Farm contractors who treat rice, orchards and hillside plots need a folding agricultural spraying drone, because tractors can't reach these fields. They refill it every few minutes, change its battery without tools at each stop, and drive it between fields on a light truck. Spray, fertiliser, dust and sun reach every surface. The machine is hosed down daily at 0 to 45 °C, and its tank comes out for cleaning.

A large farm-machinery group will sell the drone under its own name. It buys complete aircraft and reopens the price every year, so cost has to sit in repeatable parts rather than in labour. The group supplies the cell pack that its chargers already serve. The maker builds drones. It has no composites shop, and its line workers assemble with hand tools.

| Need | Target or limit |
|---|---|
| Yearly volume | 40,000 |
| Payload | 40 L, 40 kg |
| Cell pack, supplied | 14 cells, 52.2 V, 30 Ah, 11 kg |
| Hover with full tank | at least 6 min, 15 % charge left |
| Spray flow | at least 20 L/min |
| Open, over everything | within 3.5 x 3.5 m |
| Folded, on the truck | within 2.1 x 1.4 x 1.1 m |
| Lifted by two people | at most 50 kg |
| Battery, lifted by one hand | at most 15 kg |
| One rotor stopped, full tank | controlled landing |
| Tipped over | tank and battery held against 3 g |
| Hard landing, full tank | 2 g |
| Cost ex works, with battery | 5,500 dollars |

---

## What a full tank asks of the air

The aircraft is budgeted at 53.5 kg with its battery, so it takes off at 93.5 kg and needs 917 N to hover. It must also survive one stopped rotor. That rules out four single rotors.

| Choice | Option | At the brief's limits | Result |
|---|---|---|---|
| Rotors | Four single | One stops and a corner drops | Out |
| | Eight in a ring | 1.02 m rotors fit 3.5 m; 6.9 kW ideal hover power | Needs eight folding arms |
| | Four coaxial pairs | 1.372 m rotors; 7.3 kW ideal | Chosen |
| Spray | Boom under the hull | A wide boom needs folds of its own | Out |
| | Lance under each pair | Folds with the arm | Chosen |
| Hull | One casting | About 0.88 x 0.38 m, one large die | Out |
| | Two end castings, two rails | Small dies, sawn rails | Chosen |

The pairs cost 5 % more ideal power than the ring, but save four hinges, latches and harnesses. The price aim settles it.

Each rotor lifts 115 N. At 48 rpm/V a motor gives 0.199 N m/A, so 42 A makes 8.4 N m. The motor is rated at 12 N m and peaks at 15. Full thrust is therefore about 15 / 8.4 = 1.8 times hover. Drive is direct: no reducer to wear. Two 6805 bearings carry each shaft.

## Arms that fold past each other

Each arm puts its rotors 755 mm from the hinge. Open, the aircraft measures 3.09 x 2.80 m over the discs. The front and rear lower discs clear each other by only some 17 mm in plan, which is the price of short arms. Where they come closest, the rear tips run about 512 mm above the floor and the front ones 437, so the blades pass 75 mm apart in height.

The hinges are about 560 mm apart, so folded arms must overlap beside the hull. Leaning the hinge axes separates them: the front pods swing down to 394 mm above the floor and the rear pods up to 753 mm.

In hover an arm lifts 229 N. At the hinge that is 173 N m, or about 130 after an estimated 5.9 kg of arm weight, and 235 at full thrust. The lug's cheeks are 47 mm apart between centres, so each takes 235 / 0.047 = 5.0 kN. On a 10 mm bolt and 6.8 mm of cheek that averages 74 MPa.

At the edges of the front lugs' bores the bolt alone would press with up to 194 MPa, above A380's 160 MPa yield, and bed in. Each front cheek therefore has a stainless bush, 14 mm outside, which brings the casting down to 194 x 10 / 14 = 139 MPa. The cheek keeps at least 4.4 mm round the bush: 5.0 kN on 2 x 4.4 x 6.8 mm averages 84 MPa. The bushes are bonded, since a press fit would strain that ring. The rear lugs have no bushes, though their bolt, cheeks and lift are the same. Unless a sum shows less than 160 MPa at the edges of their bores, they need bushes too.

The tube is 49.9 mm outside and 46 inside. Where it leaves the root it sees, before the arm's weight is taken off, 408 N x 0.65 m = 265 N m over 3,390 mm³, or 78 MPa. Carbon weighs 280 g where aluminium would weigh 490. It is bought cut and drilled, since the maker can't lay it up.

A hand lever and two links form a four-bar that locks 2° past dead centre. Eccentric pins set its preload. An inductive detector reports an arm that isn't open.

## Getting liquid below the lower rotor

The lower blades sweep all the space under the arm's end. The only still way down is through the motor, so its shaft is bored to 21 mm and a fixed 20 mm lance tube passes inside. Hose and wires run in the tube's 14 mm bore.

Two pumps feed four spinning discs. A 43 mm impeller at 9,000 rpm has a tip speed of 20.3 m/s, worth about 2 bar. The circuit is reckoned at 2.2, so the impeller has to grow to about 45 mm before release. At 10 L/min and 2.2 bar a pump delivers 37 W from a motor giving 141 W, so 26 % efficiency suffices.

At 5 L/min each, the 76 mm discs reach their motors' rated 0.1 N m at about 7,900 rpm: 0.1 / (0.083 x 0.038²) = 830 rad/s. The motors' 12,000 rpm is for lower flows.

## A hull round a lift-out tank

The tank drops between two 60 x 26 mm rails and rests on three load sensors, which weigh the liquid. A bolted tank would spoil the reading. Instead, an ear on each side surrounds a 10 mm shoulder screw with a 16 mm eye and stays clear of it in normal flight. At 3 g an estimated 45 kg tank pulls 1,324 N. With 15 % for uneven sharing, each ear takes 760 N.

A 3 mm tank wall would see an estimated 20 MPa at the ears then, and 22 over the sensor pads in a 2 g landing. HDPE yields at about 18 at 45 °C. The wall is therefore 3.5 mm all over, which is easier to blow than thick spots. Bending stress falls with the square of the thickness, by (3 / 3.5)² = 0.73, to about 15 and 16 MPa. That costs 0.36 kg and 0.4 L of room.

The battery stands on ledges and clicks under two bridges. Pinching two tabs below the handle draws both 5 mm teeth clear, so one hand frees the pack while the other lifts it. At 3 g each tooth holds 178 N. The battery has to come off anyway: with it, the aircraft exceeds the 50 kg lift.

Two tube hoops form the legs, tied by crossbars.

## Materials and processes at 40,000 a year

| Pieces | Material | Process, and what it asks |
|---|---|---|
| End frames, hinges, motor mounts, bells, sinks, leg sockets | A380 | Die-cast; 1.5° typical draft, only working seats and holes machined |
| Side rails | 6063-T6 | Extruded with screw ports, sawn |
| Hoops, crossbars | 6061-T6 | Tube, sawn, or bent in T4 and then aged |
| Rotor shafts, lug bushes; lance shafts | 303 stainless; 7075-T6 | Turned |
| Blades, pod shells, lances, leg clamps, guides | PA6-GF30 | Injection moulded; cored thick places |
| Tank | HDPE | Blow moulded, 3.5 mm wall, drafted both ways |
| Manifold, ears, spray box | HDPE | Moulded, so that they weld to the tank |
| Pump housing; can and impeller | PP; PPS-GF40 | Moulded |
| Hull covers | ASA | Moulded |
| Battery case and head | PC-ABS V0 | Moulded, welded |
| Latch links; bus bars | 304; copper | Blanked |

One arm root serves all four corners, and one motor mount all eight motors. Motors, pump drives, valves, radars, gimbal, sensors and flowmeter are bought.

## Current and liquid across the hinges

The battery feeds copper bars in the rear frame. Two AWG4 cables inside the rails carry 120 A forward to a second pair. Each arm harness leaves through a boot and corrugated sleeve, crosses the hinge and enters the tube. The hose enters from the other side.

## Building it and opening it again

Frames and rails come first, then the landing gear and boards. Arms arrive as finished units and receive their lower blades and lances. Covers follow, then the tank unit with its pumps, the upper blades and the battery.

For cleaning, take out the battery, which overhangs the flowmeter, remove the two shoulder screws from the sides, uncouple the hoses and spray plug, and lift the tank straight out.

## Check against the brief

| Target | Verdict |
|---|---|
| 40,000 a year | To be tested on the line; the processes suit this volume |
| 40 L, 40 kg | Motor torque met, 8.4 of 12 N m; volume to be tested by filling |
| Supplied pack | 14 cells, 52.2 V, 30 Ah and 11 kg match; the group has yet to confirm the pack's size and a 232 A discharge |
| 6 min hover | To be tested; 25.5 Ah / 232 A = 6.6 min |
| 20 L/min | Not shown, about 2 bar of the 2.2 needed; to be tested with the larger impeller |
| Open size | Met, 3.09 x 2.80 m |
| Folded size | Met, about 1.85 x 1.13 x 0.91 m; stowed blades stand out sideways and set the width |
| Two-person lift | Met if the mass budget holds, about 41 kg without battery |
| Battery lift | Met, about 12.1 kg |
| One rotor stopped | To be tested. Its partner gives 204 N at peak torque, for a time the motor's maker must confirm; with the opposite arm trimmed to match, the other two carry 255 N each of 408 available |
| 3 g hold-down | To be tested, in heat too: the tank wall at the ears is estimated at 15 MPa against 25 yield, which falls to about 18 at 45 °C. The battery's teeth need a strength sum |
| 2 g landing | To be tested in heat, above all skidding sideways: the tank wall over its sensor pads may reach 16 MPa, against a yield of about 18 at 45 °C. The legs' stress is still to be calculated |
| 5,500 dollars | Not costed; served by shared dies, sawn rails, coaxial pairs and welded tank fittings |
| Hosing, spray, dust, sun | Not shown. Boards are lacquered and the frames drain, but the hull's seams and battery connector have no seals in the model; these must be added, then tested |

Three more places need proof on the first aircraft. The front lugs keep only 4.4 mm of cheek round their bushes, which must stand full thrust; the peak stress at the bore and fatigue aren't worked out yet. The front hoses bend to a radius of 16 to 21 mm when folded, tight for 8 x 6 mm hose, and need a wider path or a softer grade. The controllers' capacitors may run hot; their temperature on a 45 °C day must be calculated.

design.py (build123d, millimetres) builds the pieces and their assembly, and ends with product, the parts list, where each made piece names the folder of its shop programs. Part 1 of 5:

FILE: design.py
"""Folding crop sprayer with four coaxial rotor pairs. x is to its right, y forward, z up."""
import math
from functools import cache

from build123d import *


WALL = 2.5  # mouldings
DRAFT = 1
CAST_DRAFT = 1.5
SHUT_OFF = 3  # lean of the edges at which one half of a mould shuts on the other
CORNER, RIB_ROOT = 1.2, 0.8  # inside corners of mouldings
PITCH = {3: 0.5, 4: 0.7, 5: 0.8, 6: 1.0, 8: 1.25, 10: 1.5}

# Centre frame, in the axes of the rails, which slope nose down
RAIL_SLOPE, RAIL_LEVEL = 11, 561
RAIL_X, RAIL_W, RAIL_H, RAIL_WALL = 173, 26, 60, 2
RAIL_PORT_X, RAIL_PORT_Z, RAIL_SIDE = 172, 23.5, 4  # screw ports; sides so thick that no screw reaches the cables
RAIL_WAY_X, RAIL_WAY_Z, RAIL_WAY_D, FEED_D = 170, 9, 16, 8.4  # cable ways into the rails
RIM, FLOOR, SHELF = 30, -55, 4
FRAME_X, FRAME_SIDE, FRAME_END, FRAME_WALL = 188, 7, 4, 3
RAIL_SEAT, RAIL_SEAT_R = 6, 4  # the end wall where a rail is bolted on, and its corner with the side
FRONT_END, FRONT_WALL = 257, 363
REAR_END, REAR_BAY, REAR_WALL, WING_X = -212, -277, -326, 138
FRONT_PLAN = [(FRAME_X, FRONT_END), (FRAME_X, 352), (174, FRONT_WALL)]
FRONT_POCKET = [(135, FRONT_END + FRAME_END), (155, FRONT_END + RAIL_SEAT), (FRAME_X - FRAME_SIDE, FRONT_END + RAIL_SEAT, RAIL_SEAT_R),
                (FRAME_X - FRAME_SIDE, 352), (171, FRONT_WALL - FRAME_WALL)]
FRONT_SHELF = [(172, 361), (151, 451), (52, 451), (42, 466)]
FRONT_LEDGE = [(30, 245), (40, 259)]
REAR_PLAN = [(WING_X, REAR_BAY), (WING_X, REAR_END), (FRAME_X, REAR_END), (FRAME_X, -310), (172, REAR_WALL)]
REAR_POCKET = [(WING_X + FRAME_WALL, REAR_BAY - FRAME_WALL), (WING_X + FRAME_WALL, REAR_END - RAIL_SEAT),
               (FRAME_X - FRAME_SIDE, REAR_END - RAIL_SEAT, RAIL_SEAT_R), (FRAME_X - FRAME_SIDE, -310), (168, REAR_WALL + FRAME_WALL)]
REAR_SHELF = [(135, -324), (125, -411)]
CROSS_WAYS, CROSS_WAY_D, CROSS_WAY_Z = (-85, -20, 20, 85), 28, 0  # cable ways in the cross walls
FLOOR_WAYS, CELL_WAY, CELL_WAY_D = {"front": (-95, 305), "rear": (-95, -300)}, (180.5, -128), 6.5  # spray socket, radar cable, load sensor's lead
DRAINS, DRAIN_D = {"front": (80, 354), "rear": (160, -224)}, 5  # on each side, at the low edge of a tub's floor
CLEAT_W = 10  # posts that take the covers' screws

# Boards: length, width, y of the middle, screw spacing
BOARD_T, BOARD_POST = 1.6, 6
DISTRIBUTION = (220, 78, 407, (206, 66))
DISTRIBUTION_STAYS = [(62, 33), (30, -12.5)]  # further screws on each side, which carry the bars' weight, clear of the live one
POWER = (220, 72, -366, (206, 60))
AVIONICS = (150, 72, 404, (138, 60))
SPRAY_BOARD = (128, 56, 0, (118, 46))
ESC_BOARD, ESC_BOARD_X, ESC_SCREWS = (110, 45), -113, [(-147, 16), (-103.5, -16)]
BAR_L, BAR_W, BAR_T, BAR_ARM_X, BAR_FEED_X, LUG_T = 108, 16, 5, 45, 20, 1.5
FRONT_BARS, REAR_BARS = (432, 408), (-388, -364)  # plus, minus
CONNECTOR_SCREWS, CONNECTOR_Y, CONNECTOR_TOP = [(-38, -376), (38, -376)], -313, 677
VOLTS, HOVER_AMPS, PHASE_AMPS = 52.2, 28, 42  # a motor at hover, fully laden: from the battery, and in the two phases that conduct
PINOUTS = {"arm": ["VDISC{}", "GND", "SPIN{}", "+12V", "VALVE{}", "GND", "CANH", "CANL"], "bus": ["GND", "CANH", "CANL"], "node": ["{}", "GND", "CANH", "CANL"],
           "detector": ["+12V", "GND", "FOLDED{}"], "cell": ["+12V", "GND", "WEIGHT{}"], "spray": ["VSPRAY", "VSPRAY", "GND", "GND", "CANH", "CANL"],
           "pump": ["VPUMP{}", "GND", "SPEED{}", "TACHO{}"], "meter": ["+12V", "GND", "FLOW1", "FLOW2"], "level": ["+12V", "GND", "EMPTY"],
           "camera": ["+5V", "GND", "DP{}", "DM{}"], "lamp": ["+12V", "LAMP"]}

# Arm hinges: y, z on the frame's side, stand-off, lean, rake, sweep from square, fold
HINGES = {"front": (306, -14, 29, CAST_DRAFT, 18, 32.2, 116), "rear": (-258, -10, 37, -5.3, 22, 36.5, 122)}
ARM_LENGTH, ARM_OFFSET, POD_CANT = 755, 20, 7
TUBE_D, TUBE_BORE, TUBE_SEAT, TUBE_START, TUBE_END = 49.9, 46, 50, 47, -95
FORK_GAP, FORK_OUT, FORK_SEAT, FORK_FLOOR, FORK_BACK, FORK_CORNER = 27.5, 35, 33.5, 42, -6, 6
ROOT_PARTING, ROOT_END, ROOT_D, ROOT_WAY = 40, 105, 58, 42
ROOT_PLAN = [(-27, -12.6, 13), (ROOT_PARTING, -14.5), (47, -14.3), (47, 45), (49, 62, 8.5), (34.5, 62, 8)]
ROOT_POCKET = [(15, -8), (39, -9), (39, 41), (22, 36), (8, 17)]
ROOT_PANEL = (17, 64, 31)  # ribbed back: from, to, half height
CHEEK_IN, CHEEK_OUT, CHEEK_MILLED, KNUCKLE_R = 20.2, 27, -19.5, 12
LUG_FLANGE, LUG_PLATE = [(-32, -28), (44, -28), (44, 28), (-32, 28)], 9
LUG_TOE, LUG_HEEL_R = -27, 15  # each cheek runs out past the end screws in a gusset, which takes the arm's lift into the flange
LUG_SCREWS = [(x, k * y) for x, y in ((-22, 11.5), (0, 10.5), (30, 10)) for k in (-1, 1)]  # between the cheeks
DETECTOR_AT, DETECTOR_GAP, DETECTOR_L = (18, 33), 1.1, 35  # toward the latch and along the hinge; from its face to the open fork
HINGE_BOLT, HINGE_BOLT_L, HINGE_THREAD, HINGE_BORE = 10, 80, 15, 10.1
HINGE_SPACER = (14, 10.2, 2 * CHEEK_IN - 0.1)  # diameter, bore, length; takes the nut's force between the cheeks
LUG_BUSH = (14, HINGE_BORE, CHEEK_OUT - CHEEK_IN)  # the same; spreads the bolt's force in the front lugs' cheeks
LUG_PIN, LEVER_PIN, LEVER_CRANK, LEVER_SHUT = (20, 49), (40, 53), 54, 9  # shut, the crank is 2 degrees past dead centre
LINK_W, LINK_T, LINK_Z = 11, 5, 20
BUSH_THROW, BUSH_HEAD = 0.5, 2.8  # eccentric crank pins: turned with a spanner, they set the latch's preload
LEVER_FREE, LATCH_STRAIN = 20, 0.02  # degrees of the lever that free the arm; degrees that the arm is strained at dead centre
SHOULDER_D, SHOULDER_L, PIVOT_BORE, LEVER_BOSS = 7, 4.2, 7.1, 27.3
LEVER_PLAN = [(-7, -7, 6.5), (66, -3.5), (100, -2.6, 2), (100, 4, 2), (74, 7.5, 20), (58, 17, 8), (24, 15, 15), (-7, 7, 6.5)]
LEVER_SIDE = [(-9, LEVER_BOSS), (9, LEVER_BOSS), (18, 24.1), (64, 24.1), (78, 11), (102, 10)]
LEVER_GAP = [(-12, 20.1), (62, 20.1), (71, 9)]
GRIP_FROM, GRIP_TO = 82, 104
COLLAR_FROM, COLLAR_L, COLLAR_D = 134, 40, 56
SLEEVE_D, SLEEVE_BORE, SLEEVE_RIBS, SLEEVE_PITCH, SLEEVE_RISE, SLEEVE_ANGLE = 25.5, 20, 9, 4.5, 15, 17
BOOT = [((0, 0, 0), (-1, 0, 0.3)), ((62, 0, 0), (1, 0, 0.3)), ((0, 0, 33), (0, 0, 1)), ((58, 0, 16), (0.6, 0, 1)),
        ((0, 24, 0), (0, 1, 0.12)), ((0, -24, 0), (0, -1, 0.12))]
BOOTS, BOOT_WAY, BOOT_WAY_D = {"front": (386, 7, -4), "rear": (-338, -28, 4)}, 32, 36  # y, z, turn on the cover's side
CRADLES, CRADLE_R, CRADLE_W, CRADLE_SCREWS = {"front": 160, "rear": 150}, 29.5, 24, (3, 16)  # distance from the hinge

# Motor pod: x along the arm, z along the rotor shafts
MOUNT_GAP, MOUNT_TOP, MOUNT_PLATE, MOUNT_D, MOUNT_START = 0.3, 58, 4, 104, -172
ROOF_IN, ROOF_OUT, ROOF_Y, BAY_Y = 24, 27, 57, 28.5
MOUNT_BOLTS, MOUNT_EAR = [(-128, 34), (72, 13)], 7
MOUNT_VENTS, TUBE_PEG_X = (-86, -76, -66), -150
LEAD_X, LEAD_PITCH = -41, 7
SINK_FROM, SINK_TO, SINK_Y, SINK_PLATE, SINK_TIP, SINK_H, SINK_FINS = -158, -56, 47.5, 3, 62, 47.8, 14
SINK_PORTS, SINK_PORT_Y, FIN_PITCH, THERMAL_PAD = (-154, -60), 52, 6.2, 0.5
SHELL_H, SHELL_WALL, SHELL_NOTCH = 67, 2, -24
SHELL_BARREL = [(58, -70), (64, -34), (64, 34), (58, 70)]
SHELL_BEAK = [((100, 0, 0), (1, 0.06, 0)), ((100, 0, 26), (0.72, 0.04, 0.69)), ((100, 20, 0), (0.45, 0.89, 0)),
              ((100, 14, 22), (0.55, 0.72, 0.42)), ((0, 0, 64), (0, 0, 1)), ((18, 0, 0), (-1, 0, 0))]
SHELL_SCREW_X, SHELL_SCREW_Z, SHELL_SEAT = -19, 42, 52

# Motor: z from its mounting face
STATOR_D, STATOR_H, STATOR_BORE, STATOR_Z = 100, 33, 68, 13
STATOR_TOP = STATOR_Z + STATOR_H
MOTOR_PCD, CARRIER_D = 54, 72
BEARING_BORE, BEARING_D, BEARING_W, BEARING_SHOULDER, BEARING_SEAT = 25, 37, 7, 34, 36.98  # 6805, seat N7
JOURNAL_D = 25.01  # k5
BEARING_Z = (4, STATOR_TOP - BEARING_W)
SHAFT_BORE, SHAFT_END, SHAFT_COLLAR, CLIP_GROOVE, CLIP_T = 21, 0.7, 29, 23.9, 1.2  # groove to DIN 471, 25 x 1.2
RING_D, RING_BORE, RING_FROM, RING_TO, AIR_GAP = 112, 107, 11, 52, 0.6
BELL_D, BELL_Z, BELL_T, BELL_VANES, BELL_SPIGOT, BELL_BORE = 140, 53, 3, 18, 48, 24.96
JAW_Z, JAW_END_R, JAW_MID_R = 67, 15, 27

# Blades
BLADE_BOLT_R, BLADE_ROOT_T, BLADE_EYE_R, BLADE_WASHER, BLADE_FOLD = 44, 10, 16, 1, 85
BLADE_NIP = 0.1  # by which the bolts squeeze the washers before the clamp comes down on the bushes
BLADE_BUSH = (12, 8.2, BLADE_ROOT_T + 2 * BLADE_WASHER - BLADE_NIP)  # diameter, bore, length
BLADE_BORE = BLADE_BUSH[0] + 0.2  # of the blade and its washers
BLADE_GATE = 0.25 - BLADE_EYE_R  # a flat at which the gate is trimmed
BLADE_STOPS = (-117.5, 122.5)  # trailing and leading, against the clamp's ring
BLADE_Z = JAW_Z + BLADE_WASHER + BLADE_ROOT_T / 2
CLAMP_Z, CLAMP_T, CLAMP_BORE = JAW_Z + 2 * BLADE_WASHER + BLADE_ROOT_T, 5, 24
# Distance from the bolt, chord, leading edge, thickness, pitch angle. The inner rows are no thicker than the mould cools
BLADE_ROWS = [(6, 27, 12.5, 6, 0), (40, 35, 15, 6, 8), (80, 56, 21, 6, 18), (130, 80, 28, 6, 21), (180, 90, 31, 6, 19),
              (250, 87, 30, 5.8, 16), (340, 76, 27, 5.4, 13), (440, 63, 23, 4.8, 10.5), (540, 50, 19, 4, 8.5), (642, 36, 14, 3.2, 7)]
BLADE_EDGE, BLADE_CAMBER, BLADE_DROOP = 1.0, 0.03, 12
PARKED = {("front", 1): ((92, 256), (4, 175)), ("front", -1): ((82, 247), (2, 182)),
          ("rear", -1): ((42, 230), (12, 224)), ("rear", 1): ((147, 350), (4, 116))}
STOW_ANGLES = {"front": (45, 20), "rear": (15, 70)}  # folded blades, from along the arm toward the latch: upper, lower

# Lance and atomizer, in the pod's axes
LANCE_TOP, LANCE_HALF, LANCE_RIB = -152, 19, -188
ATOMIZER_AT, VALVE_AT = {"front": (-98, 0, -272), "rear": (-90, 0, -326)}, {"front": (-8, 0, -246), "rear": (-15, 0, -271)}
LANCE_SIDE = {"front": [(19, LANCE_TOP, 4), (21, -212, 20), (10, -250.8, 4), (-26, -241.2, 4), (-64, -272, 5), (-126, -272, 5),
                        (-122, -248, 15), (-46, -186, 25), (-19, -178, 6), (-19, LANCE_TOP, 4)],
              "rear": [(19, LANCE_TOP, 4), (21, -222, 20), (3, -275.8, 4), (-31, -266.7, 4), (-55, -326, 5), (-118, -326, 5),
                       (-114, -298, 15), (-38, -194, 25), (-19, -182, 6), (-19, LANCE_TOP, 4)]}
LANCE_SCREWS = {"front": [(-14, -168), (14, -168), (-72, -246)], "rear": [(-14, -168), (14, -168), (-66, -305)]}
LANCE_D, LANCE_BORE, LANCE_THREAD, LANCE_FROM, LANCE_TO, LANCE_BOSS = 20, 14, 18, -38, -196, 46
LANCE_MOUTH = 15.4  # both ends of the bore are countersunk for the hose and wires
VALVE_TILT, VALVE_IN, VALVE_OUT = 15, 34, -20
ATOMIZER_D, ATOMIZER_H, ATOMIZER_NECK, ATOMIZER_SCREW = 54, 32, 22, 17
SHROUD = [(6, 0), (27, 0), (27.4, -12, CORNER), (37, -21.6, CORNER), (42.6, -23, 3), (43, -31), (40.8, -31), (40.5, -25, CORNER), (35.8, -23.7), (25.2, -13),
          (24.8, -2.5, CORNER), (6, -2.5)]
DISC_D, DISC_Z, DISC_HUB, DISC_VANES = 76, -34, -16, 18
FEED_AT, FEED_OUT, FEED_IN, FEED_GRIP = (32.2, 0, -16.8), 16, 11, 2.7

# Landing gear: corners (y, z) of a hoop's centre line
FOOT_X, SKID_Z, HOOP_LEAN, HOOP_D, HOOP_WALL, HOOP_BEND = 231, 21, 8.5, 25, 2, 50
HOOP = [(306, 438), (368, 112), (320, SKID_Z), (208, SKID_Z), (118, 102), (-190, 102), (-295, SKID_Z), (-412, SKID_Z), (-436, 130), (-279, 550)]
FEET_Y, FOOT_L, FOOT_SCREWS = (263, -345), 32, (19, -17)
CROSSBAR_D, CROSSBAR_WALL, CROSSBAR_Z, CROSSBAR_SHORT = 22, 1.5, {"front": 269, "rear": 236}, 17
TEE_ANGLE, TEE_LEG, TEE_BAR, TEE_PIN, TEE_SCREWS, CLAMP_GAP = 8.15, 34, 60, 48, [(20, 26), (20, -24)], 0.3
CLAMP_BOSS = {1: 9.5, -1: 7}  # heights on the threaded half and under the heads
SOCKET_L, SOCKET_D, SOCKET_BORE, SOCKET_FLANGE, SOCKET_BOLT, SOCKET_PAD = 52, 34, 25.5, 7, 36, 5
SOCKET_SCREWS = {"front": [(168, 292), (164, 346), (136, 318)], "rear": [(160, -240), (166, -298), (138, -298)]}
REAR_RADAR_AT, REAR_RADAR_D, REAR_RADAR_FROM, REAR_RADAR_TO, REAR_RADAR_BASE, BRACKET_T = 78, 116, -78, 62, 72, 4  # under the crossbar

# Covers: facets (a point, the outward normal) of the right half, in the axes of the rails
NOSE_TOP, NOSE_SEAM, NOSE_BLEND = 87, 462, 8
NOSE_SHOULDER, NOSE_CHEEK, NOSE_FLANK = ((187, 211, 37), (0.8, 0.045, 0.6)), ((187, 330, RIM), (1, 0.235, 0.09)), ((187, 330, RIM), (1, 0.235, -0.27))
NOSE = [((0, 0, NOSE_TOP), (0, 0, 1)), ((0, 445, NOSE_TOP), (0, 0.14, 1)), NOSE_SHOULDER, ((189, 0, RIM - 10), (1, 0, 0.09)), NOSE_CHEEK, NOSE_FLANK,
        ((0, 0, FLOOR - WALL), (0, 0, -1)), ((0, 450, FLOOR - WALL), (0, 0.05, -1)), ((0, 506, 60), (0, 1, 0.15)), ((146, 478, 60), (0.8, 0.6, 0.1)),
        ((110, 498, 40), (0.28, 0.94, -0.17)), ((0, 150, 0), (0, -1, 0))]
LAMP_FACET, LAMP_PITCH, LAMP_HOLE = ((108, 496, 58), (0.33, 0.92, 0.15)), 31, 21
NOSE_SCOOP = [((0, 494, 70), (0, -1, 0.18)), ((56, 494, 70), (0.7, -0.7, 0.03)), ((0, 560, 0), (0, 1, 0)), ((0, 0, 150), (0, 0, 1)), ((0, 0, -45), (0, 0, -1))]
NOSE_ARCH_Z = -33
NOSE_ARCH = [((0, NOSE_SEAM, NOSE_ARCH_Z), (0, -0.02, 1)), ((56, NOSE_SEAM, NOSE_ARCH_Z), (0.8, -0.03, 0.6)), ((0, 560, 0), (0, 1, 0)),
             ((0, 300, 0), (0, -1, 0)), ((0, 0, -120), (0, 0, -1))]
NOSE_BACK = [(220, 100), (220, 206), (152, 206), (82, 284)]  # cut-out round the tank
NOSE_SCREWS, FACE_SCREW, CHIN_SCREW = [(NOSE_SHOULDER, 374, 48), (NOSE_CHEEK, 444, 40)], (30, 466, 51), (112, 348)
JAW_LUG_X, JAW_LUG_Z, JAW_LUG_L = (88, 124), -68, 9  # the block under each cheek
DECK_PLAN, DECK_SCREWS, DECK_T = [(83, 296), (79, 441)], [(74, 298), (70, 384)], 2
RADAR_AT, RADAR_D, RADAR_H, RADAR_BAND, RADAR_PCD = (0, 376, 597), 122, 141, 24, 84
STEREO_AT, STEREO_D, STEREO_L = (65, 455, 577), 18, 24
GIMBAL_AT, GIMBAL_DROP, GIMBAL_SCREW = (0, 440), 76, 26
ANTENNA_AT, ANTENNA_L = (109, 400), 100
TAIL_TOP, TAIL_CHANNEL = 58, 46
TAIL_FLANK, TAIL_BACK_UP, TAIL_BACK_DOWN = ((189, -310, RIM), (1, -0.23, -0.14)), ((0, -416, RIM), (0, -1, 0.09)), ((0, -416, RIM), (0, -1, -0.05))
TAIL_SIDE = ((190, 0, RIM - 10), (1, 0, 0.15))
TAIL = [((0, 0, TAIL_TOP), (0, 0, 1)), TAIL_SIDE, ((189, -310, RIM), (1, -0.23, 0.3)), TAIL_FLANK, TAIL_BACK_UP, TAIL_BACK_DOWN,
        ((167, -404, RIM), (0.55, -0.83, 0.3)), ((167, -404, RIM), (0.55, -0.83, -0.09)), ((0, -400, TAIL_TOP), (0, -0.6, 0.8)),
        ((0, 0, -96), (0, 0, -1)), ((0, -395, -96), (0, -0.7, -0.7)), ((140, -340, -96), (0.7, -0.16, -0.7)), ((0, -228, RIM), (0, 1, 0.6))]
TAIL_GROOVE = [((0, 0, TAIL_CHANNEL), (0, 0, -1)), ((62, 0, TAIL_CHANNEL), (0.7, 0, -0.7)), ((0, 0, 100), (0, 0, 1)), ((0, -200, 0), (0, 1, 0)), ((0, -460, 0), (0, -1, 0))]
TAIL_SCOOP = [((0, -416, 24), (0, 1, 0.13)), ((66, -416, 24), (0.6, 0.8, 0.1)), ((0, -460, 0), (0, -1, 0)), ((0, 0, 100), (0, 0, 1)), ((0, 0, -130), (0, 0, -1))]
TAIL_FRONT = [(139, -150), (139, -262), (118, -283)]  # cut-out round the battery
TAIL_SCREW_X, TAIL_SCREW_Y, TAIL_SCREW_Z = 105, -248, (37, 16)
RTK_AT, RTK_D, RTK_H = (156, -291, 690), 42, 32

# Tank, in the floor's axes; its mould parts at TANK_PARTING
TANK_PARTING, TANK_TOP, TANK_SHOULDER, TANK_BOTTOM, TANK_WALL, TANK_BLEND = 50, 750, 594, 276, 3.5, 14
TANK_BELT = [((0, TANK_TOP), (0, 1)), ((207, 0), (1, 0)), ((207, 716), (0.87, 0.5)), ((0, TANK_SHOULDER), (0, -1))]  # (x, z) and normal
TANK_ENDS = [((0, 135, 746), (0, 0.56, 0.83)), ((0, 285, 0), (0, 1, 0)), ((207, 125, 0), (0.77, 0.635, 0)), ((207, 125, 672), (0.56, 0.54, 0.63)), ((0, -152, 0), (0, -1, 0))]
SUMP_BELT = [((0, 660), (0, 1)), ((153, 0), (1, 0)), ((153, 318), (0.7, -0.7)), ((0, TANK_BOTTOM), (0, -1))]
SUMP_BACK = ((0, -76, 342), (0, -0.924, -0.382))
SUMP_ENDS = [((0, 236, 0), (0, 1, 0)), ((150, 186, 0), (0.77, 0.635, 0)), ((0, 236, 372), (0, 0.48, -0.88)), SUMP_BACK, ((0, -94, 0), (0, -1, 0))]
TANK_BAY, TANK_EAR, TANK_STEP = ((0, -106, 0), (0, -1, 0)), ((152, -106, 0), (-1, -0.15, 0)), ((0, 40, TANK_SHOULDER), (0, -0.5, -0.87))
TANK_GROOVE_X, TANK_GROOVE_Z, TANK_CROWN = 32, 734, 1500
THREAD_LEAD, THREAD_H, THREAD_BASE, THREAD_TOP, THREAD_PLAY, THREAD_START, NECK_TAPER = 4, 0.9, 1.7, 0.6, 0.15, 8, 0.2  # moulded threads of the caps and pumps
FILLER_AT, FILLER_TILT, FILLER_D, FILLER_H, CAP_D, CAP_SKIRT = (-126, TANK_PARTING, 752), -10, 104, 38, 124, 14
CELL_H, CELL_BALL, CELL_SCREW, CELL_FRONT_Y, CELL_REAR_Y = 34, 8, 19, 251, -92  # load sensors
CELL_PAD_D = 26  # spreads a sensor's load over the tank's wall
KEEPER_Y, KEEPER_LIFT = 85, 2  # the keepers stand midway between the front and rear sensors, and let the tank rise so far
KEEPER_D, KEEPER_L, KEEPER_THREAD, KEEPER_THREAD_L, KEEPER_HEAD, KEEPER_SOCKET = 10, 16, 6, 25, (20, 4), (5, 3)
KEEPER_BLANK = 5.35  # the shank before its thread is rolled
EAR_HOLE, EAR_R, EAR_BOSS, EAR_WALL, EAR_W, EAR_FOOT, EAR_FACE = 16, 18, 9, 4, 60, 30, 7  # foot and face from where the shoulder's blend begins
PUMP_AT, PUMP_START, PORT_D, PORT_L, PORT_GASKET = (0, -12, 236), 33, 44, 12, 1.3
RISER_Y, RISER_D, MESH_D, MESH_L, MESH_COLLAR, MESH_SINK = 36, 38, 28, 84, 38, 2
PORT_END = PUMP_START + PORT_L - PORT_GASKET
STRAINER_END, PUMP_D, PUMP_PCD, PUMP_FACE, CAN_T, PUMP_END = 62, 72, 63, 31, 3, 117
PUMP_OUTLET_Z, PUMP_OUTLET_RISE, PUMP_OUTLET_R, BARB_THREAD, BARB_L, SPINDLE_Z = 21, 15, 38, 14, 12, 22.7
IMPELLER_R, IMPELLER_WEB_R, IMPELLER_FRONT, IMPELLER_BACK, IMPELLER_VANES = 21.5, 13, 16, 30, 6
LEVEL_AT, LEVEL_HOLE = (70, 40), 15  # the level switch in the tank's bottom
VENT_R, VENT_D, VENT_STEM = 5.5, 3.5, 3
SPRAY_BOX, SPRAY_BOX_H, SPRAY_POSTS, SPRAY_LID_SCREWS = (156, 78), 28, 7, (144, 66)
HOSE_D, HOSE_CLIP_H, HOSE_CLIPS = 8, 6, {"front": [((177, 70, -RIM), (0, 0, -1)), ((177, 195, -RIM), (0, 0, -1))], "rear": [((RAIL_X + RAIL_W / 2, -188, 4), (1, 0, 0))]}
METER, METER_SCREW = (200, 30, 28), 30

# Battery and its guides
GUIDE_Y, GUIDE_W, GUIDE_X, GUIDE_FROM, GUIDE_TO, GUIDE_SCREWS = -177, 44, 133, 424, 655, (582, 606)
BATTERY_FLOOR, BATTERY_DECK, BATTERY_RIB = 428, 690, 100
BATTERY_PLAN = [(131, -112), (131, -238), (110, -262)]
HEAD_PLAN = [(146, -109), (146, -215), (105, -345)]
HEAD_TOPS = [((0, 0, 764), (0, 0, 1)), ((0, -345, 722), (0, -0.36, 0.93))]
HEAD_SADDLE_Z = 738
HEAD_SADDLE = [((0, 0, HEAD_SADDLE_Z), (0, 0, -1)), ((104, 0, HEAD_SADDLE_Z), (0.85, 0, -0.5)), ((0, 0, 820), (0, 0, 1)), ((0, -60, 0), (0, 1, 0)), ((0, -400, 0), (0, -1, 0))]
HANDLE_X, HANDLE_Y, HANDLE_H, HANDLE_D, HANDLE_BEND = 92, -187, 96, 10, 16
STRIKER_X, STRIKER_L, STRIKER_Z, STRIKER_WAY, STRIKER_BAR = 143.5, 12, 675, 21, 4.5  # the bridge on each guide; x and z of the edge that is caught
CATCH_W, CATCH_T, CATCH_BITE, CATCH_TRAVEL, CATCH_GAP, CATCH_PLAY = 16, 4.5, 5, 6, 1, 0.3  # gap: from leg and tooth to the bridge
CATCH_TIP, CATCH_HEEL, CATCH_BAR, CATCH_TAB = 657.5, 694, (714.3, 728.7), 748  # heights
CATCH_KNEE, CATCH_SPIGOT = (104, 120), (9, 3.6)  # x between which the bar drops to its heel; end and half height of the spring's spigot
CATCH_SPRING = {"wire": 0.9, "outer": 10, "active_coils": 11, "free_length": 40, "fitted_length": 32}


# ---------------------------------------------------------------- features
ADD, CUT, KEEP = Mode.ADD, Mode.SUBTRACT, Mode.INTERSECT
X, Y, Z = Vector(1, 0, 0), Vector(0, 1, 0), Vector(0, 0, 1)


def tan(degrees):
    return math.tan(math.radians(degrees))


def polar(r, degrees, z=0):
    return Vector(r * math.cos(math.radians(degrees)), r * math.sin(math.radians(degrees)), z)


def point(frame, *p):
    return (frame * Pos(Vector(*p))).position


def way(frame, *v):
    return point(frame, *v) - frame.position


def axes(origin, z, x=None):
    z = Vector(z).normalized()
    return Plane(Vector(origin), x_dir=None if x is None else Vector(x) - z * z.dot(Vector(x)), z_dir=z).location


def level(z):
    return Pos(0, 0, z)


def side_on(y):
    """A sketch's x and y lie along x and z; it is padded toward -y."""
    return axes((0, y, 0), -Y, X)


def end_on(x):
    """A sketch's x and y lie along y and z; it is padded toward +x."""
    return axes((x, 0, 0), X, Y)


def both_sides(half):
    return half + [(-p[0], *p[1:]) for p in reversed(half)]


def above_and_below(half):
    return half + [(p[0], -p[1], *p[2:]) for p in reversed(half)]


def corners(spacing, y=0):
    return [(i * spacing[0] / 2, y + k * spacing[1] / 2) for i in (-1, 1) for k in (-1, 1)]


def outline(points, radius=0):
    """A polygon with round corners; a third number is that corner's own radius."""
    with BuildSketch() as sketch:
        Polygon(*[tuple(p)[:2] for p in points], align=None)
        for p in points:
            if r := (p[2] if len(p) > 2 else radius):
                fillet(sketch.vertices().sort_by_distance((p[0], p[1], 0))[0], r)
    return sketch.face()


def oblong(x0, x1, y0, y1, radius=0):
    return outline([(x0, y0), (x1, y0), (x1, y1), (x0, y1)], radius)


def shrunk(face, by):
    return Face(face.outer_wire().offset_2d(-by))


def prism(face, on, height, draft=0):
    """The sketch drawn from the plane "on" up or down, narrowing by the draft."""
    solid = Solid.extrude(face, Z * abs(height))
    if draft:
        solid = solid.draft([f for f in solid.faces() if abs(f.normal_at().Z) < 0.5], Plane.XY, draft)
    return on * (solid if height > 0 else solid.mirror(Plane.XY))


def pad(face, on, height, draft=DRAFT, mode=ADD, both=False):
    solid = prism(face, on, height, draft)
    add(solid + prism(face, on, -height, draft) if both else solid, mode=mode)


def rod(at, along, d, length, draft=0):
    plane = Plane(Vector(at), z_dir=Vector(along))
    return Solid.make_cone(d / 2, d / 2 - length * tan(draft), length, plane) if draft else Solid.make_cylinder(d / 2, length, plane)


def post(at, along, d, length, draft=0, mode=ADD):
    add(rod(at, along, d, length, draft), mode=mode)


def box(x0, x1, y0, y1, z0, z1):
    return Solid.make_box(abs(x1 - x0), abs(y1 - y0), abs(z1 - z0), Plane((min(x0, x1), min(y0, y1), min(z0, z1))))


def spun(profile):
    """A profile of (radius, z) revolved about z."""
    return Solid.revolve(side_on(0) * outline(profile), 360, Axis.Z)


def ring(d, bore, z0, z1):
    return spun([(bore / 2, z0), (d / 2, z0), (d / 2, z1), (bore / 2, z1)])


def hexagon(across, z0, z1):
    return prism(outline([tuple(polar(across / math.sqrt(3), 60 * k))[:2] for k in range(6)]), level(z0), z1 - z0)


def around(solid, count, start=0):
    return [Rot(0, 0, start + 360 * k / count) * solid for k in range(count)]


def beyond(at, normal):
    """All that lies past a plane."""
    return axes(at, normal) * box(-1500, 1500, -1500, 1500, 0, 1500)


def handed(v, side):
    v = Vector(v)
    return Vector(side * v.X, v.Y, v.Z)


def faceted(facets, blend, inset=0, mirrors=((1, 1, 1), (-1, 1, 1))):
    """The body inside the facets and their mirror images, every edge blended; with inset, the room inside a wall."""
    core, done = box(-900, 900, -900, 900, -900, 1200), set()
    for at, normal in facets:
        for flip in mirrors:
            p, n = (tuple(a * b + 0.0 for a, b in zip(v, flip)) for v in (at, normal))
            if n not in done:
                done.add(n)
                core = core.split(Plane(Vector(p) - Vector(n).normalized() * blend, z_dir=n), Keep.BOTTOM)
    return core.offset_3d([], blend - inset, kind=Kind.ARC).fix()


def crease_normals(part):
    """The edges at which two faces meet at an angle, each with the normals of these."""
    normals = {}
    for face in part.faces():
        for edge in face.edges().filter_by(lambda e: e.length > 0.001):
            normals.setdefault(edge, []).append(face.normal_at(edge @ 0.5))
    return {edge: pair for edge, pair in normals.items() if pair[0].get_angle(pair[-1]) > 20}


def creases(part):
    return ShapeList(crease_normals(part))


def inside_corners(part):
    body = part.solid()
    return ShapeList(edge for edge, (a, b) in crease_normals(part).items() if body.is_inside(edge @ 0.5 + (a - b) * 0.05))


def thread_ridge(r, out, z):
    """One and a half turns of a moulded right-hand thread, standing out (1) or in (-1) from the radius r."""
    flank = (THREAD_BASE - THREAD_TOP) / 2 / THREAD_H
    section = outline(above_and_below([(r - out * 0.4, THREAD_BASE / 2 + 0.4 * flank), (r + out * THREAD_H, THREAD_TOP / 2)]))
    return level(z) * Solid.sweep(side_on(0) * section, Edge.make_helix(THREAD_LEAD, 1.5 * THREAD_LEAD, r), is_frenet=True)


def neck_thread(d):
    """On a neck whose mouth is at z = 0."""
    return thread_ridge(d / 2, 1, -THREAD_START)


def cap_thread(d):
    """In the cap on that neck, drawn up under the neck's thread."""
    return thread_ridge(cap_bore(d), -1, -THREAD_START - (THREAD_BASE + THREAD_TOP) / 2)


def cap_bore(d):
    return d / 2 + THREAD_H + THREAD_PLAY


def on_facet(facet, x=None, y=None, z=None):
    """The point of a facet with two given coordinates, and the facet's normal."""
    at, normal = Vector(facet[0]), Vector(facet[1]).normalized()
    free = X if x is None else Y if y is None else Z
    start = Vector(x or 0, y or 0, z or 0)
    return start + free * ((at - start).dot(normal) / free.dot(normal)), normal


def hole(at, along, d, depth, **more):
    return {"at": Vector(at), "along": Vector(along).normalized(), "d": d, "depth": depth, **more}


def tapped(at, along, size, length, pitch=None):
    lead = pitch or PITCH[size]
    return hole(at, along, round(size - lead + 0.01, 1), length + 2 * lead, tap=size, tap_depth=length, **({"pitch": pitch} if pitch else {}))


def spot_face(seat, along, d, depth):
    return hole(Vector(seat) - Vector(along).normalized() * depth, along, d, depth, flat=True)


def mirrored(holes):
    return [{**h, "at": handed(h["at"], -1), "along": handed(h["along"], -1)} for h in holes]


def drill(holes):
    for h in holes:
        r, wide = h["d"] / 2, h.get("tap", h.get("ream", h["d"])) / 2
        deep = h.get("tap_depth", h["depth"])
        steps = [(0, -1), (wide, -1), (wide, deep), (r, deep), (r, h["depth"]), (0, h["depth"] + (0 if "flat" in h else r * tan(31)))]
        add(axes(h["at"], h["along"]) * spun(list(dict.fromkeys(steps))), mode=CUT)


# ---------------------------------------------------------------- axes of the assemblies
BODY = Pos(0, 0, RAIL_LEVEL) * Rot(-RAIL_SLOPE, 0, 0)
FLIP = Rot(180, 0, 0)
ENDS = {"front": 1, "rear": -1}
FILLER = Pos(FILLER_AT) * Rot(0, FILLER_TILT, 0)
VALVES = {end: Pos(at) * Rot(0, VALVE_TILT, 0) for end, at in VALVE_AT.items()}
FEED = axes(FEED_AT, (1, 0, 1), Y)
SPRAY = axes(*SUMP_BACK, X)
DECK = Pos(RADAR_AT)
CRANK = polar(LEVER_CRANK, LEVER_SHUT)
LINK = Vector(LEVER_PIN) + CRANK - Vector(LUG_PIN)
LINK_SKEW = math.degrees(BUSH_THROW / LINK.length)


def lug_seat(end, side=1):
    """Where a lug lies on the frame's side, and that side's normal."""
    y, z = HINGES[end][:2]
    return handed((FRAME_X - (RIM - z) * tan(CAST_DRAFT), y, z), side), handed((1, 0, -tan(CAST_DRAFT)), side).normalized()


def lug_axes(end, side=1):
    """On the hinge's axis, in the rails' axes: x away from the frame, y toward the latch."""
    stand_off, lean, rake = HINGES[end][2:5]
    tilt = Rot(0, lean, 0) * Rot(rake, 0, 0)
    out, up = handed(way(tilt, X), side), handed(way(tilt, Z), side)
    return axes(lug_seat(end, side)[0] + out * stand_off, up * (side * ENDS[end]), out)


def flange_axes(end, side=1):
    """A lug's seat in the lug's own axes: x toward the latch, z away from the frame."""
    back, (at, normal) = lug_axes(end, side).inverse(), lug_seat(end, side)
    return axes(point(back, at), way(back, normal), Y)


def arm_axes(end, side=1, fold=0):
    return BODY * lug_axes(end, side) * Rot(0, 0, HINGES[end][5] - fold)


def pod_axes(end, side):
    arm = arm_axes(end, side)
    along = way(arm, X)
    return axes(point(arm, ARM_LENGTH, ARM_OFFSET, 0), Z - along * along.Z, along) * Rot(-POD_CANT * side * ENDS[end], 0, 0)


def detector_axes(end, side):
    """On its face, which looks at the straight edge of the open fork's upper plate."""
    y, z = DETECTOR_AT
    a, b = (Vector(p[:2]).rotate(Axis.Z, HINGES[end][5]) for p in (ROOT_PLAN[0], ROOT_PLAN[-1]))
    edge = a.X + (b.X - a.X) * (y - a.Y) / (b.Y - a.Y)
    return axes(point(lug_axes(end, side), edge - DETECTOR_GAP, y, z * side * ENDS[end]), lug_seat(end, side)[1])


def boot_axes(end, side=1):
    y, z, turn = BOOTS[end]
    at, normal = on_facet(NOSE_FLANK if end == "front" else TAIL_FLANK, y=y, z=z)
    return axes(handed(at, side), handed(normal, side), (0, ENDS[end], tan(turn)))


def hoop_point(y, z, side=1):
    return Vector(side * (FOOT_X - (z - SKID_Z) * tan(HOOP_LEAN)), y, z)


def leg(end, side=1):
    """The top of a leg, and the way up along it."""
    top, knee = (hoop_point(*p, side) for p in (HOOP[:2] if end == "front" else HOOP[:-3:-1]))
    return top, (top - knee).normalized()


def tee_point(end, side=1):
    top, up = leg(end, side)
    return top + up * ((CROSSBAR_Z[end] - top.Z) / up.Z)


def crossbar_axes(end):
    tee, up = tee_point(end), leg(end)[1]
    return axes((0, tee.Y, tee.Z), (0, up.Y, up.Z), X)


def socket_axes(end, side=1):
    """x lies along the cross bolt, square to the hoop."""
    return axes(*leg(end, side), (1, 0, side * tan(HOOP_LEAN)))


def cradle_axes(end, side=1):
    """On the rail's outer face beside the folded tube, y toward the rail; with the distances to tube and rail, and the tube's splay."""
    arm = arm_axes(end, side, HINGES[end][6])
    centre, along = point(arm, CRADLES[end], ARM_OFFSET, 0), way(arm, X)
    origin = Vector(side * (RAIL_X + RAIL_W / 2), centre.Y, centre.Z)
    frame = axes(origin, Vector(0, along.Y, along.Z) * side, X * side)
    to_rail = -point(BODY.inverse(), origin).Z / way(frame, Y).dot(way(BODY, Z))
    return frame, (centre - origin).length, to_rail, math.degrees(math.asin(abs(along.X)))


def cell_tip(y, base):
    """The top of a load sensor's button."""
    return point(BODY, 0, y, base + CELL_H - CELL_BALL) + Z * CELL_BALL


def cell_post():
    """Height of the posts that bring the front load sensor up to the tank."""
    under = Vector(0, -tan(CAST_DRAFT), 1)
    return (Vector(0, TANK_PARTING, TANK_SHOULDER) - cell_tip(CELL_FRONT_Y, RIM)).dot(under) / way(BODY, Z).dot(under)


def keeper_axes(side=1):
    """On the rail's outer face, level with its upper screw port; z outward."""
    at = on_facet((point(BODY, Z * RAIL_PORT_Z), way(BODY, Z)), x=RAIL_X + RAIL_W / 2, y=KEEPER_Y)[0]
    return axes(handed(at, side), X * side)


def ear_eye():
    """The middle of the right ear's hole. It lies above the keeper's, so that a full tank has room to settle."""
    return point(keeper_axes(), Z * KEEPER_L / 2) + Z * ((EAR_HOLE - KEEPER_D) / 2 - KEEPER_LIFT)


def ear_axes(side=1):
    """Under the tank's shoulder, where its blend begins: x outward, dipping by the draft of the weld face."""
    flank, under = belt(TANK_BELT)[2::4]
    edge, out = on_facet(flank, y=KEEPER_Y, z=TANK_SHOULDER)
    at, down = on_facet(under, x=edge.X - TANK_BLEND, y=KEEPER_Y)
    along = out.cross(down).normalized()
    return axes(handed(at + along * along.dot(ear_eye() - at), side), handed(-down, side), handed(out, side)) * Rot(0, DRAFT, 0)


def cover_screws(cover):
    """Points on a cover's outside where a screw enters, each with the normal there."""
    if cover == "nose":
        right = [on_facet(facet, y=y, z=z) for facet, y, z in NOSE_SCREWS]
    else:
        upper = cover == "tail top"
        right = [on_facet(TAIL_BACK_UP if upper else TAIL_BACK_DOWN, x=TAIL_SCREW_X, z=TAIL_SCREW_Z[not upper])]
        right += [on_facet(TAIL_SIDE, y=TAIL_SCREW_Y, z=TAIL_SCREW_Z[0])] * upper
    return [(handed(at, side), handed(normal, side)) for at, normal in right for side in (1, -1)]


def lamp_axes(side):
    return axes(handed(LAMP_FACET[0], side), handed(LAMP_FACET[1], side), Z.cross(handed(LAMP_FACET[1], side)))


GIMBAL = axes(*on_facet(NOSE_ARCH[0], x=GIMBAL_AT[0], y=GIMBAL_AT[1]), X)
REAR_RADAR = Pos(0, tee_point("rear").Y, CROSSBAR_Z["rear"] - REAR_RADAR_AT)


# ---------------------------------------------------------------- centre frame
def rail_section():
    """Across the rail, about its middle: x outward, y up."""
    port = RAIL_PORT_X - RAIL_X
    with BuildSketch() as room:
        RectangleRounded(RAIL_W - 2 * RAIL_WALL, RAIL_H - 2 * RAIL_WALL, 1)
        with Locations((port, RAIL_PORT_Z + 4), (port, -RAIL_PORT_Z - 4)):
            RectangleRounded(10, 18, 4.9, mode=CUT)
        with Locations((0, 4.1 - RAIL_PORT_Z)):
            Rectangle(RAIL_W, 1.8, mode=CUT)  # a flat floor for the cables
        for side, top in ((1, 18.5), (-1, 14.5)):
            add(oblong(side * RAIL_W / 2, side * (RAIL_W / 2 - RAIL_SIDE), 4 - RAIL_PORT_Z, top), mode=CUT)
        fillet(room.vertices().filter_by(lambda v: abs(v.Y) < RAIL_PORT_Z - 3 and abs(v.X - port) > 1), 0.6)
    with BuildSketch() as section:
        RectangleRounded(RAIL_W, RAIL_H, 2.5)
        add(room.sketch, mode=CUT)
        with Locations((port, RAIL_PORT_Z), (port, -RAIL_PORT_Z)):
            Circle(2.5, mode=CUT)
    return section.face()


def rail_end(end, z):
    return (FRONT_END if end == "front" else REAR_END) + ENDS[end] * (RIM - z) * tan(CAST_DRAFT)


def rail_holes(side):
    back = BODY.inverse()
    holes = [tapped((RAIL_PORT_X, rail_end(end, z), z), Y * -ahead, 6, 20) for end, ahead in ENDS.items() for z in (RAIL_PORT_Z, -RAIL_PORT_Z)]
    holes += [tapped(point(back, RAIL_X - RAIL_W / 2, GUIDE_Y, z), X, 4, RAIL_SIDE + 1.5) for z in GUIDE_SCREWS]
    holes += [tapped((RAIL_PORT_X, CELL_REAR_Y + y, RIM), -Z, 4, 14) for y in (-CELL_SCREW, CELL_SCREW)] + [hole((*CELL_WAY, RIM), -Z, CELL_WAY_D, RAIL_WALL + 1)]
    holes.append({**tapped(point(back, keeper_axes().position), -X, KEEPER_THREAD, RAIL_W + 2), "countersink": KEEPER_THREAD + 1})
    for end in ENDS:
        frame, _, to_rail, _ = cradle_axes(end)
        holes += [tapped(point(back * frame, 0, to_rail + y, 0), -X, 4, RAIL_SIDE + 1.5) for y in CRADLE_SCREWS]
    return holes if side > 0 else mirrored(holes)


def make_rail(side=1):
    with BuildPart() as rail:
        pad(rail_section(), Pos(RAIL_X, 0, 0) * side_on(FRONT_END + 10), FRONT_END - REAR_END + 20, 0)
        for end, ahead in ENDS.items():
            add(beyond((0, rail_end(end, 0), 0), (0, ahead, tan(CAST_DRAFT))), mode=CUT)
        drill(rail_holes(1))
        if side < 0:
            mirror(about=Plane.YZ, mode=Mode.REPLACE)
    return rail.part


def cross_wall(end):
    """y of its outer face at the cable ways."""
    return (FRONT_WALL if end == "front" else REAR_WALL) - ENDS[end] * (RIM - CROSS_WAY_Z) * tan(CAST_DRAFT)


def frame_holes(end):
    ahead, lug = ENDS[end], lug_axes(end) * flange_axes(end)
    seat, normal = lug_seat(end)
    sensor = detector_axes(end, 1).position
    right = [tapped(point(lug, *p), -normal, 6, FRAME_SIDE + 2) for p in LUG_SCREWS]
    right += [tapped(sensor - normal * (sensor - seat).dot(normal), -normal, 8, FRAME_SIDE + 2, 1)]
    right += [hole((RAIL_PORT_X, rail_end(end, z), z), Y * ahead, 6.6, RAIL_SEAT + 1) for z in (RAIL_PORT_Z, -RAIL_PORT_Z)]
    right += [hole((RAIL_WAY_X, rail_end(end, z), z), Y * ahead, RAIL_WAY_D, RAIL_SEAT + 1) for z in (RAIL_WAY_Z, -RAIL_WAY_Z)]
    right += [hole((x, y, FLOOR), Z, 5.5, SOCKET_PAD + 1) for x, y in SOCKET_SCREWS[end]]
    right.append(hole((*DRAINS[end], FLOOR), Z, DRAIN_D, FRAME_WALL + 1))
    wall = cross_wall(end)
    holes = [hole((x, wall, CROSS_WAY_Z), Y * -ahead, CROSS_WAY_D, FRAME_WALL + 1) for x in CROSS_WAYS]
    holes.append(tapped((*FLOOR_WAYS[end], FLOOR), Z, 12, SOCKET_PAD + 3, 1.5))
    board = DISTRIBUTION if ahead > 0 else POWER
    holes += [tapped((x, y, RIM - SHELF - BOARD_POST), Z, 3, 11) for x, y in board_posts(board, board[2])]
    if ahead > 0:
        right += [tapped((*CHIN_SCREW, FLOOR), Z, 4, SOCKET_PAD + 2), hole(FACE_SCREW, -Y, 3.8, 6),
                  tapped((CELL_SCREW, CELL_FRONT_Y, RIM + cell_post()), -Z, 4, 14)]
        holes += [tapped((x, y, RIM + BOARD_POST), -Z, 3, 11) for x, y in corners(AVIONICS[3], AVIONICS[2])]
    else:
        right.append(hole((RAIL_PORT_X, wall + 0.5, -RAIL_PORT_Z), Y, 12, 16))  # for the key to the lower rail screw
        holes += [tapped((x, y, RIM), -Z, 4, SHELF + 2) for x, y in CONNECTOR_SCREWS] + [hole((0, y, RIM), -Z, 18, SHELF + 1) for y in REAR_BARS]
    covers = cover_screws("nose") if ahead > 0 else cover_screws("tail top") + cover_screws("tail pan")
    return holes + right + mirrored(right) + [tapped(at - n * WALL, -n, 3, 7) for at, n in covers]

def tub(end, plan, pocket, shelf, board):
    """What both end frames have: an open tub with pads for the legs, and a shelf with a board's posts under it."""
    pad(outline(both_sides(plan), 3), level(RIM), FLOOR - RIM, CAST_DRAFT)
    pad(outline(both_sides(shelf)), level(RIM), -SHELF, 3)
    pad(outline(both_sides(pocket), 3), level(RIM), FLOOR + FRAME_WALL - RIM, CAST_DRAFT, CUT)
    for x, y in both_sides(SOCKET_SCREWS[end] + [CHIN_SCREW] * (end == "front")):
        post((x, y, FLOOR + 1), Z, 14, SOCKET_PAD - 1, 10)
    post((*FLOOR_WAYS[end], FLOOR + 1), Z, 24, SOCKET_PAD - 1, 10)
    for x, y in board_posts(board, board[2]):
        post((x, y, RIM - SHELF), -Z, 7.5, BOARD_POST, 3)


def make_front_frame(machined=True):
    with BuildPart() as frame:
        tub("front", FRONT_PLAN, FRONT_POCKET, FRONT_SHELF, DISTRIBUTION)
        pad(outline(both_sides(FRONT_LEDGE)), level(RIM), -SHELF, 3)
        for x, y in corners(AVIONICS[3], AVIONICS[2]):
            post((x, y, RIM), Z, 7.5, BOARD_POST, 3)
        for side in (1, -1):
            post((side * CELL_SCREW, CELL_FRONT_Y, RIM), Z, 9.5, cell_post(), CAST_DRAFT)
            x, y, z = FACE_SCREW
            pad(oblong(side * x - 7, side * x + 7, y - 4.35, y + 0.45), level(RIM), z + 6 - RIM, CAST_DRAFT)
        for at, normal in cover_screws("nose"):
            side, edge = math.copysign(1, at.X), on_facet(NOSE_CHEEK, y=at.Y, z=RIM)[0].X
            cleat = prism(oblong(side * (abs(at.X) - 15), side * edge, at.Y - CLEAT_W / 2, at.Y + CLEAT_W / 2), level(RIM), at.Z + 4 - RIM, CAST_DRAFT)
            add(cleat & nose_body(WALL))
        if machined:
            drill(frame_holes("front"))
    return frame.part


def make_rear_frame(machined=True):
    with BuildPart() as frame:
        tub("rear", REAR_PLAN, REAR_POCKET, REAR_SHELF, POWER)
        for at, normal in cover_screws("tail top") + cover_screws("tail pan"):
            if normal.Y:
                foot = oblong(at.X - CLEAT_W / 2, at.X + CLEAT_W / 2, at.Y - 2, TAIL_BACK_UP[0][1] + 11)
            else:
                foot = oblong(math.copysign(FRAME_X - FRAME_SIDE, at.X), at.X, at.Y - CLEAT_W / 2, at.Y + CLEAT_W / 2)
            add(prism(foot, level(RIM), (at.Z - RIM) * 1.5 + math.copysign(1, at.Z - RIM), CAST_DRAFT) & tail_body(WALL))
        if machined:
            drill(frame_holes("rear"))
    return frame.part


# ---------------------------------------------------------------- hinge and latch
def lug_holes(end, side):
    flange, pin = flange_axes(end, side), Vector(LUG_PIN).rotate(Axis.Z, HINGES[end][5])
    bore = LUG_BUSH[0] + 0.04 if end == "front" else HINGE_BORE  # the front bushes are bonded in
    holes = [hole(point(flange, *p, LUG_PLATE), way(flange, -Z), 6.6, LUG_PLATE + 1) for p in LUG_SCREWS]
    holes += [hole(Z * CHEEK_OUT, -Z, round(bore - 0.3, 1), 2 * CHEEK_OUT + 3, ream=bore), hole(pin + Z * CHEEK_OUT, -Z, 6.8, 2 * CHEEK_OUT + 3, ream=PIVOT_BORE)]
    return holes + [spot_face(pin + Z * k * (LINK_Z + SHOULDER_L - 0.1), Z * -k, 12, 3) for k in (1, -1)]


def lug_gate(end, side):
    """An oblong land on the flange's edge, at which the gate is trimmed"""
    return point(flange_axes(end, side), LUG_FLANGE[0][0] - 0.3, 0, 0)


def make_lug(end="front", side=1, machined=True):
    """The frame's half of a hinge: a flange and two cheeks, whose noses are the open stop."""
    flange, sweep = flange_axes(end, side), HINGES[end][5]
    nose = [tuple(Vector(FORK_FLOOR, y).rotate(Axis.Z, sweep))[:2] for y in (22, 34)]
    pin = Vector(LUG_PIN).rotate(Axis.Z, sweep)
    gusset = [(-50, LUG_TOE - 1.5), (LUG_PLATE - HINGES[end][2], LUG_TOE), (-KNUCKLE_R, -KNUCKLE_R - 0.4, LUG_HEEL_R)]
    plan = [*gusset, (8.5, -KNUCKLE_R + 0.3, KNUCKLE_R), (*nose[0], 2), (*nose[1], 2), (pin.X + 5, pin.Y + 8, 6), (-50, pin.Y + 9.5)]
    with BuildPart() as lug:
        for k in (1, -1):
            pad(outline([(-50, k * (CHEEK_IN - 1.7)), (26, k * (CHEEK_IN - 0.25)), (26, k * (CHEEK_OUT + 0.25)), (-50, k * (CHEEK_OUT + 1.3))]), side_on(80), 120, 0)
        add(prism(outline(plan), level(-40), 80), mode=KEEP)
        add(flange * beyond((0, 0, 0), -Z), mode=CUT)
        pad(outline(LUG_FLANGE, 8), flange, LUG_PLATE, 10)
        for k in (1, -1):
            pad(oblong(LUG_TOE + 5, 40, k * 21, k * 25.5, 2), flange, 3.5, 10, CUT)  # cored under the cheeks
        pad(outline(above_and_below([(-45, 7.2), (20, 4.2, 3)])), flange * level(LUG_PLATE), -4.5, 10, CUT)  # room for the hose when the arm is folded
        gate = lug_gate(end, side)
        add(box(gate.X - 3, gate.X + 2.6, gate.Y, gate.Y + 3, gate.Z - 4, gate.Z + 4) & flange * beyond((0, 0, 0), Z))
        if machined:
            add([box(CHEEK_MILLED, 40, -30, 80, *z) for z in ((-40, -CHEEK_OUT), (-CHEEK_IN, CHEEK_IN), (CHEEK_OUT, 40))], mode=CUT)
            drill(lug_holes(end, side))
    return lug.part


def root_holes():
    pin = Vector(LEVER_PIN)
    holes = [hole(Z * FORK_OUT, -Z, 9.8, 2 * FORK_OUT + 2, ream=HINGE_BORE)]
    for k in (1, -1):
        holes += [hole(pin + Z * k * FORK_OUT, Z * -k, 6.8, 10, ream=PIVOT_BORE), spot_face(Z * k * FORK_SEAT, Z * -k, 21, 1.5),
                  spot_face(pin + Z * k * (LEVER_BOSS + SHOULDER_L - 0.1), Z * -k, 12, 4)]
    return holes + [hole((ROOT_END, ARM_OFFSET, 0), -X, TUBE_SEAT, ROOT_END - TUBE_START)]


def root_pockets():
    """What the three slides form: a pocket in each fork plate, and the star of ribs on the back."""
    x0, x1, h = ROOT_PANEL
    mid = (x0 + x1) / 2
    rim = [(x0 + 1.5, 2 - h), (mid, 2 - h), (x1 - 1.5, 2 - h), (x1 - 1.5, 0), (x1 - 1.5, h - 2), (mid, h - 2), (x0 + 1.5, h - 2), (x0 + 1.5, 0)]
    star = [prism(shrunk(outline([(mid, 0), a, b]), 1), side_on(-15), -6, 4) for a, b in zip(rim, rim[1:] + rim[:1])]
    return [[prism(outline(ROOT_POCKET, 3), level(k * (FORK_OUT + 0.5)), -k * 3.5, 8)] for k in (1, -1)] + [star]


def make_arm_root(machined=True):
    x0, x1, h = ROOT_PANEL
    with BuildPart() as root:
        pad(oblong(-20, 70, -FORK_OUT, FORK_OUT), end_on(ROOT_PARTING), 60, both=True)
        pad(outline(ROOT_PLAN), level(-40), 80, 0, KEEP)
        pad(oblong(FORK_BACK - 0.7, 80, 0.2 - FORK_GAP, FORK_GAP - 0.2, FORK_CORNER + 1), Pos(0, 1, 0) * end_on(-16), FORK_FLOOR + 15.5, 1.3, CUT)
        pad(oblong(-30, 10, 0.2 - FORK_GAP, FORK_GAP - 0.2), end_on(-16), x0 + 15.5, 1.3, CUT)
        pad(oblong(44.2, 80, -FORK_GAP - 0.5, FORK_GAP + 0.5), end_on(52), FORK_FLOOR - 52.5, 2, CUT)
        post((FORK_FLOOR - 0.5, ARM_OFFSET, 0), X, ROOT_D, ROOT_END - FORK_FLOOR + 0.5, 0.8)
        pad(oblong(-14.3, FORK_BACK, -h - 1, h + 1), end_on(46), x1 - 46)
        pad(oblong(FORK_BACK - 1, FORK_BACK + 5, -18, 18), end_on(46), x1 - 46)
        post((ROOT_END, ARM_OFFSET, 0), -X, TUBE_SEAT - 0.6, ROOT_END - TUBE_START - 0.5, 1.2, CUT)
        post((TUBE_START + 1, ARM_OFFSET, 0), -X, ROOT_WAY + 0.8, 8, 4, CUT)
        add([pocket for slide in root_pockets() for pocket in slide], mode=CUT)
        if machined:
            pad(oblong(FORK_BACK, 90, -FORK_GAP, FORK_GAP, FORK_CORNER), end_on(-20), FORK_FLOOR + 20, 0, CUT)
            add(box(-20, x0, -30, 10, -FORK_GAP, FORK_GAP), mode=CUT)
            drill(root_holes())
    return root.part


def lever_holes():
    return [tapped(Z * k * LEVER_BOSS, Z * -k, 5, 9) for k in (1, -1)] + [hole(CRANK + Z * 24, -Z, 6.8, 51, ream=PIVOT_BORE)]


def make_latch_lever(machined=True):
    with BuildPart() as lever:
        pad(outline(above_and_below(LEVER_SIDE)), side_on(0), 20, CAST_DRAFT, both=True)
        pad(outline(LEVER_PLAN), level(-30), 60, 0, KEEP)
        for k in (1, -1):
            pad(Face(outline(above_and_below(LEVER_GAP)).outer_wire().offset_2d(20 * tan(CAST_DRAFT), Kind.INTERSECTION)), side_on(20 * k), 20 * k, CAST_DRAFT, CUT)
        pad(oblong(74, GRIP_FROM - 1.5, -6, 6, 1.5), side_on(-4), -7, 4, CUT)
        if machined:
            drill(lever_holes())
    return lever.part


def make_latch_grip():
    with BuildPart() as grip:
        pad(oblong(ARM_OFFSET + COLLAR_D / 2 - LEVER_PIN[1], 10.5, -13.5, 13.5, 3), end_on(GRIP_FROM), GRIP_TO - GRIP_FROM, 0)
        add(beyond((GRIP_FROM + 2, 10.5, 0), (0.2, 1, 0)), mode=CUT)
        add(make_latch_lever(False), mode=CUT)
    return grip.part


def make_spacer(d, bore, length):
    with BuildPart() as spacer:
        with BuildSketch():
            Circle(d / 2)
            Circle(bore / 2, mode=CUT)
        extrude(amount=length)
    return spacer.part


def make_hinge_spacer():
    return make_spacer(*HINGE_SPACER)


def make_lug_bush():
    return make_spacer(*LUG_BUSH)


def make_latch_link():
    with BuildPart() as link:
        with BuildSketch():
            with Locations((LINK.length / 2, 0)):
                SlotCenterToCenter(LINK.length, LINK_W)
            with Locations((0, 0), (LINK.length, 0)):
                Circle(2.5, mode=CUT)
        extrude(amount=LINK_T)
    return link.part


def make_arm_collar():
    """Protects the tube where it lies in the cradle; the lever's grip comes to rest on it, between two guards."""
    with BuildPart() as collar:
        for k in (1, -1):
            pad(oblong(20, 36, k * 14.5, k * 17.5), level(0), COLLAR_L - 6, 0.6)
        add(beyond((36, 0, 18), (1, 0, 0.7)), mode=CUT)
        post((0, 0, 0), Z, COLLAR_D, COLLAR_L, 0.5)
        post((0, 0, COLLAR_L), -Z, TUBE_SEAT, COLLAR_L, -0.5, CUT)
        fillet(inside_corners(collar), RIB_ROOT)
    return collar.part


def make_cable_sleeve():
    """A corrugated rubber sleeve; its plain cuff sits in the boot."""
    ribs = [(r, 4 + SLEEVE_PITCH * (k + f)) for k in range(SLEEVE_RIBS - 1)
            for r, f in ((SLEEVE_BORE / 2 + 1.5, 0.15), (SLEEVE_D / 2, 0.4), (SLEEVE_D / 2, 0.7), (SLEEVE_BORE / 2 + 1.5, 0.95))]
    with BuildPart() as sleeve:
        add(spun([(SLEEVE_BORE / 2, -4), (SLEEVE_BORE / 2 + 1.5, -4), *ribs, (SLEEVE_BORE / 2, ribs[-1][1])]))
    return sleeve.part


def sleeve_axes():
    return axes((SLEEVE_RISE * BOOT[0][1][2], 0, SLEEVE_RISE), (-1, 0, tan(SLEEVE_ANGLE)), Y)
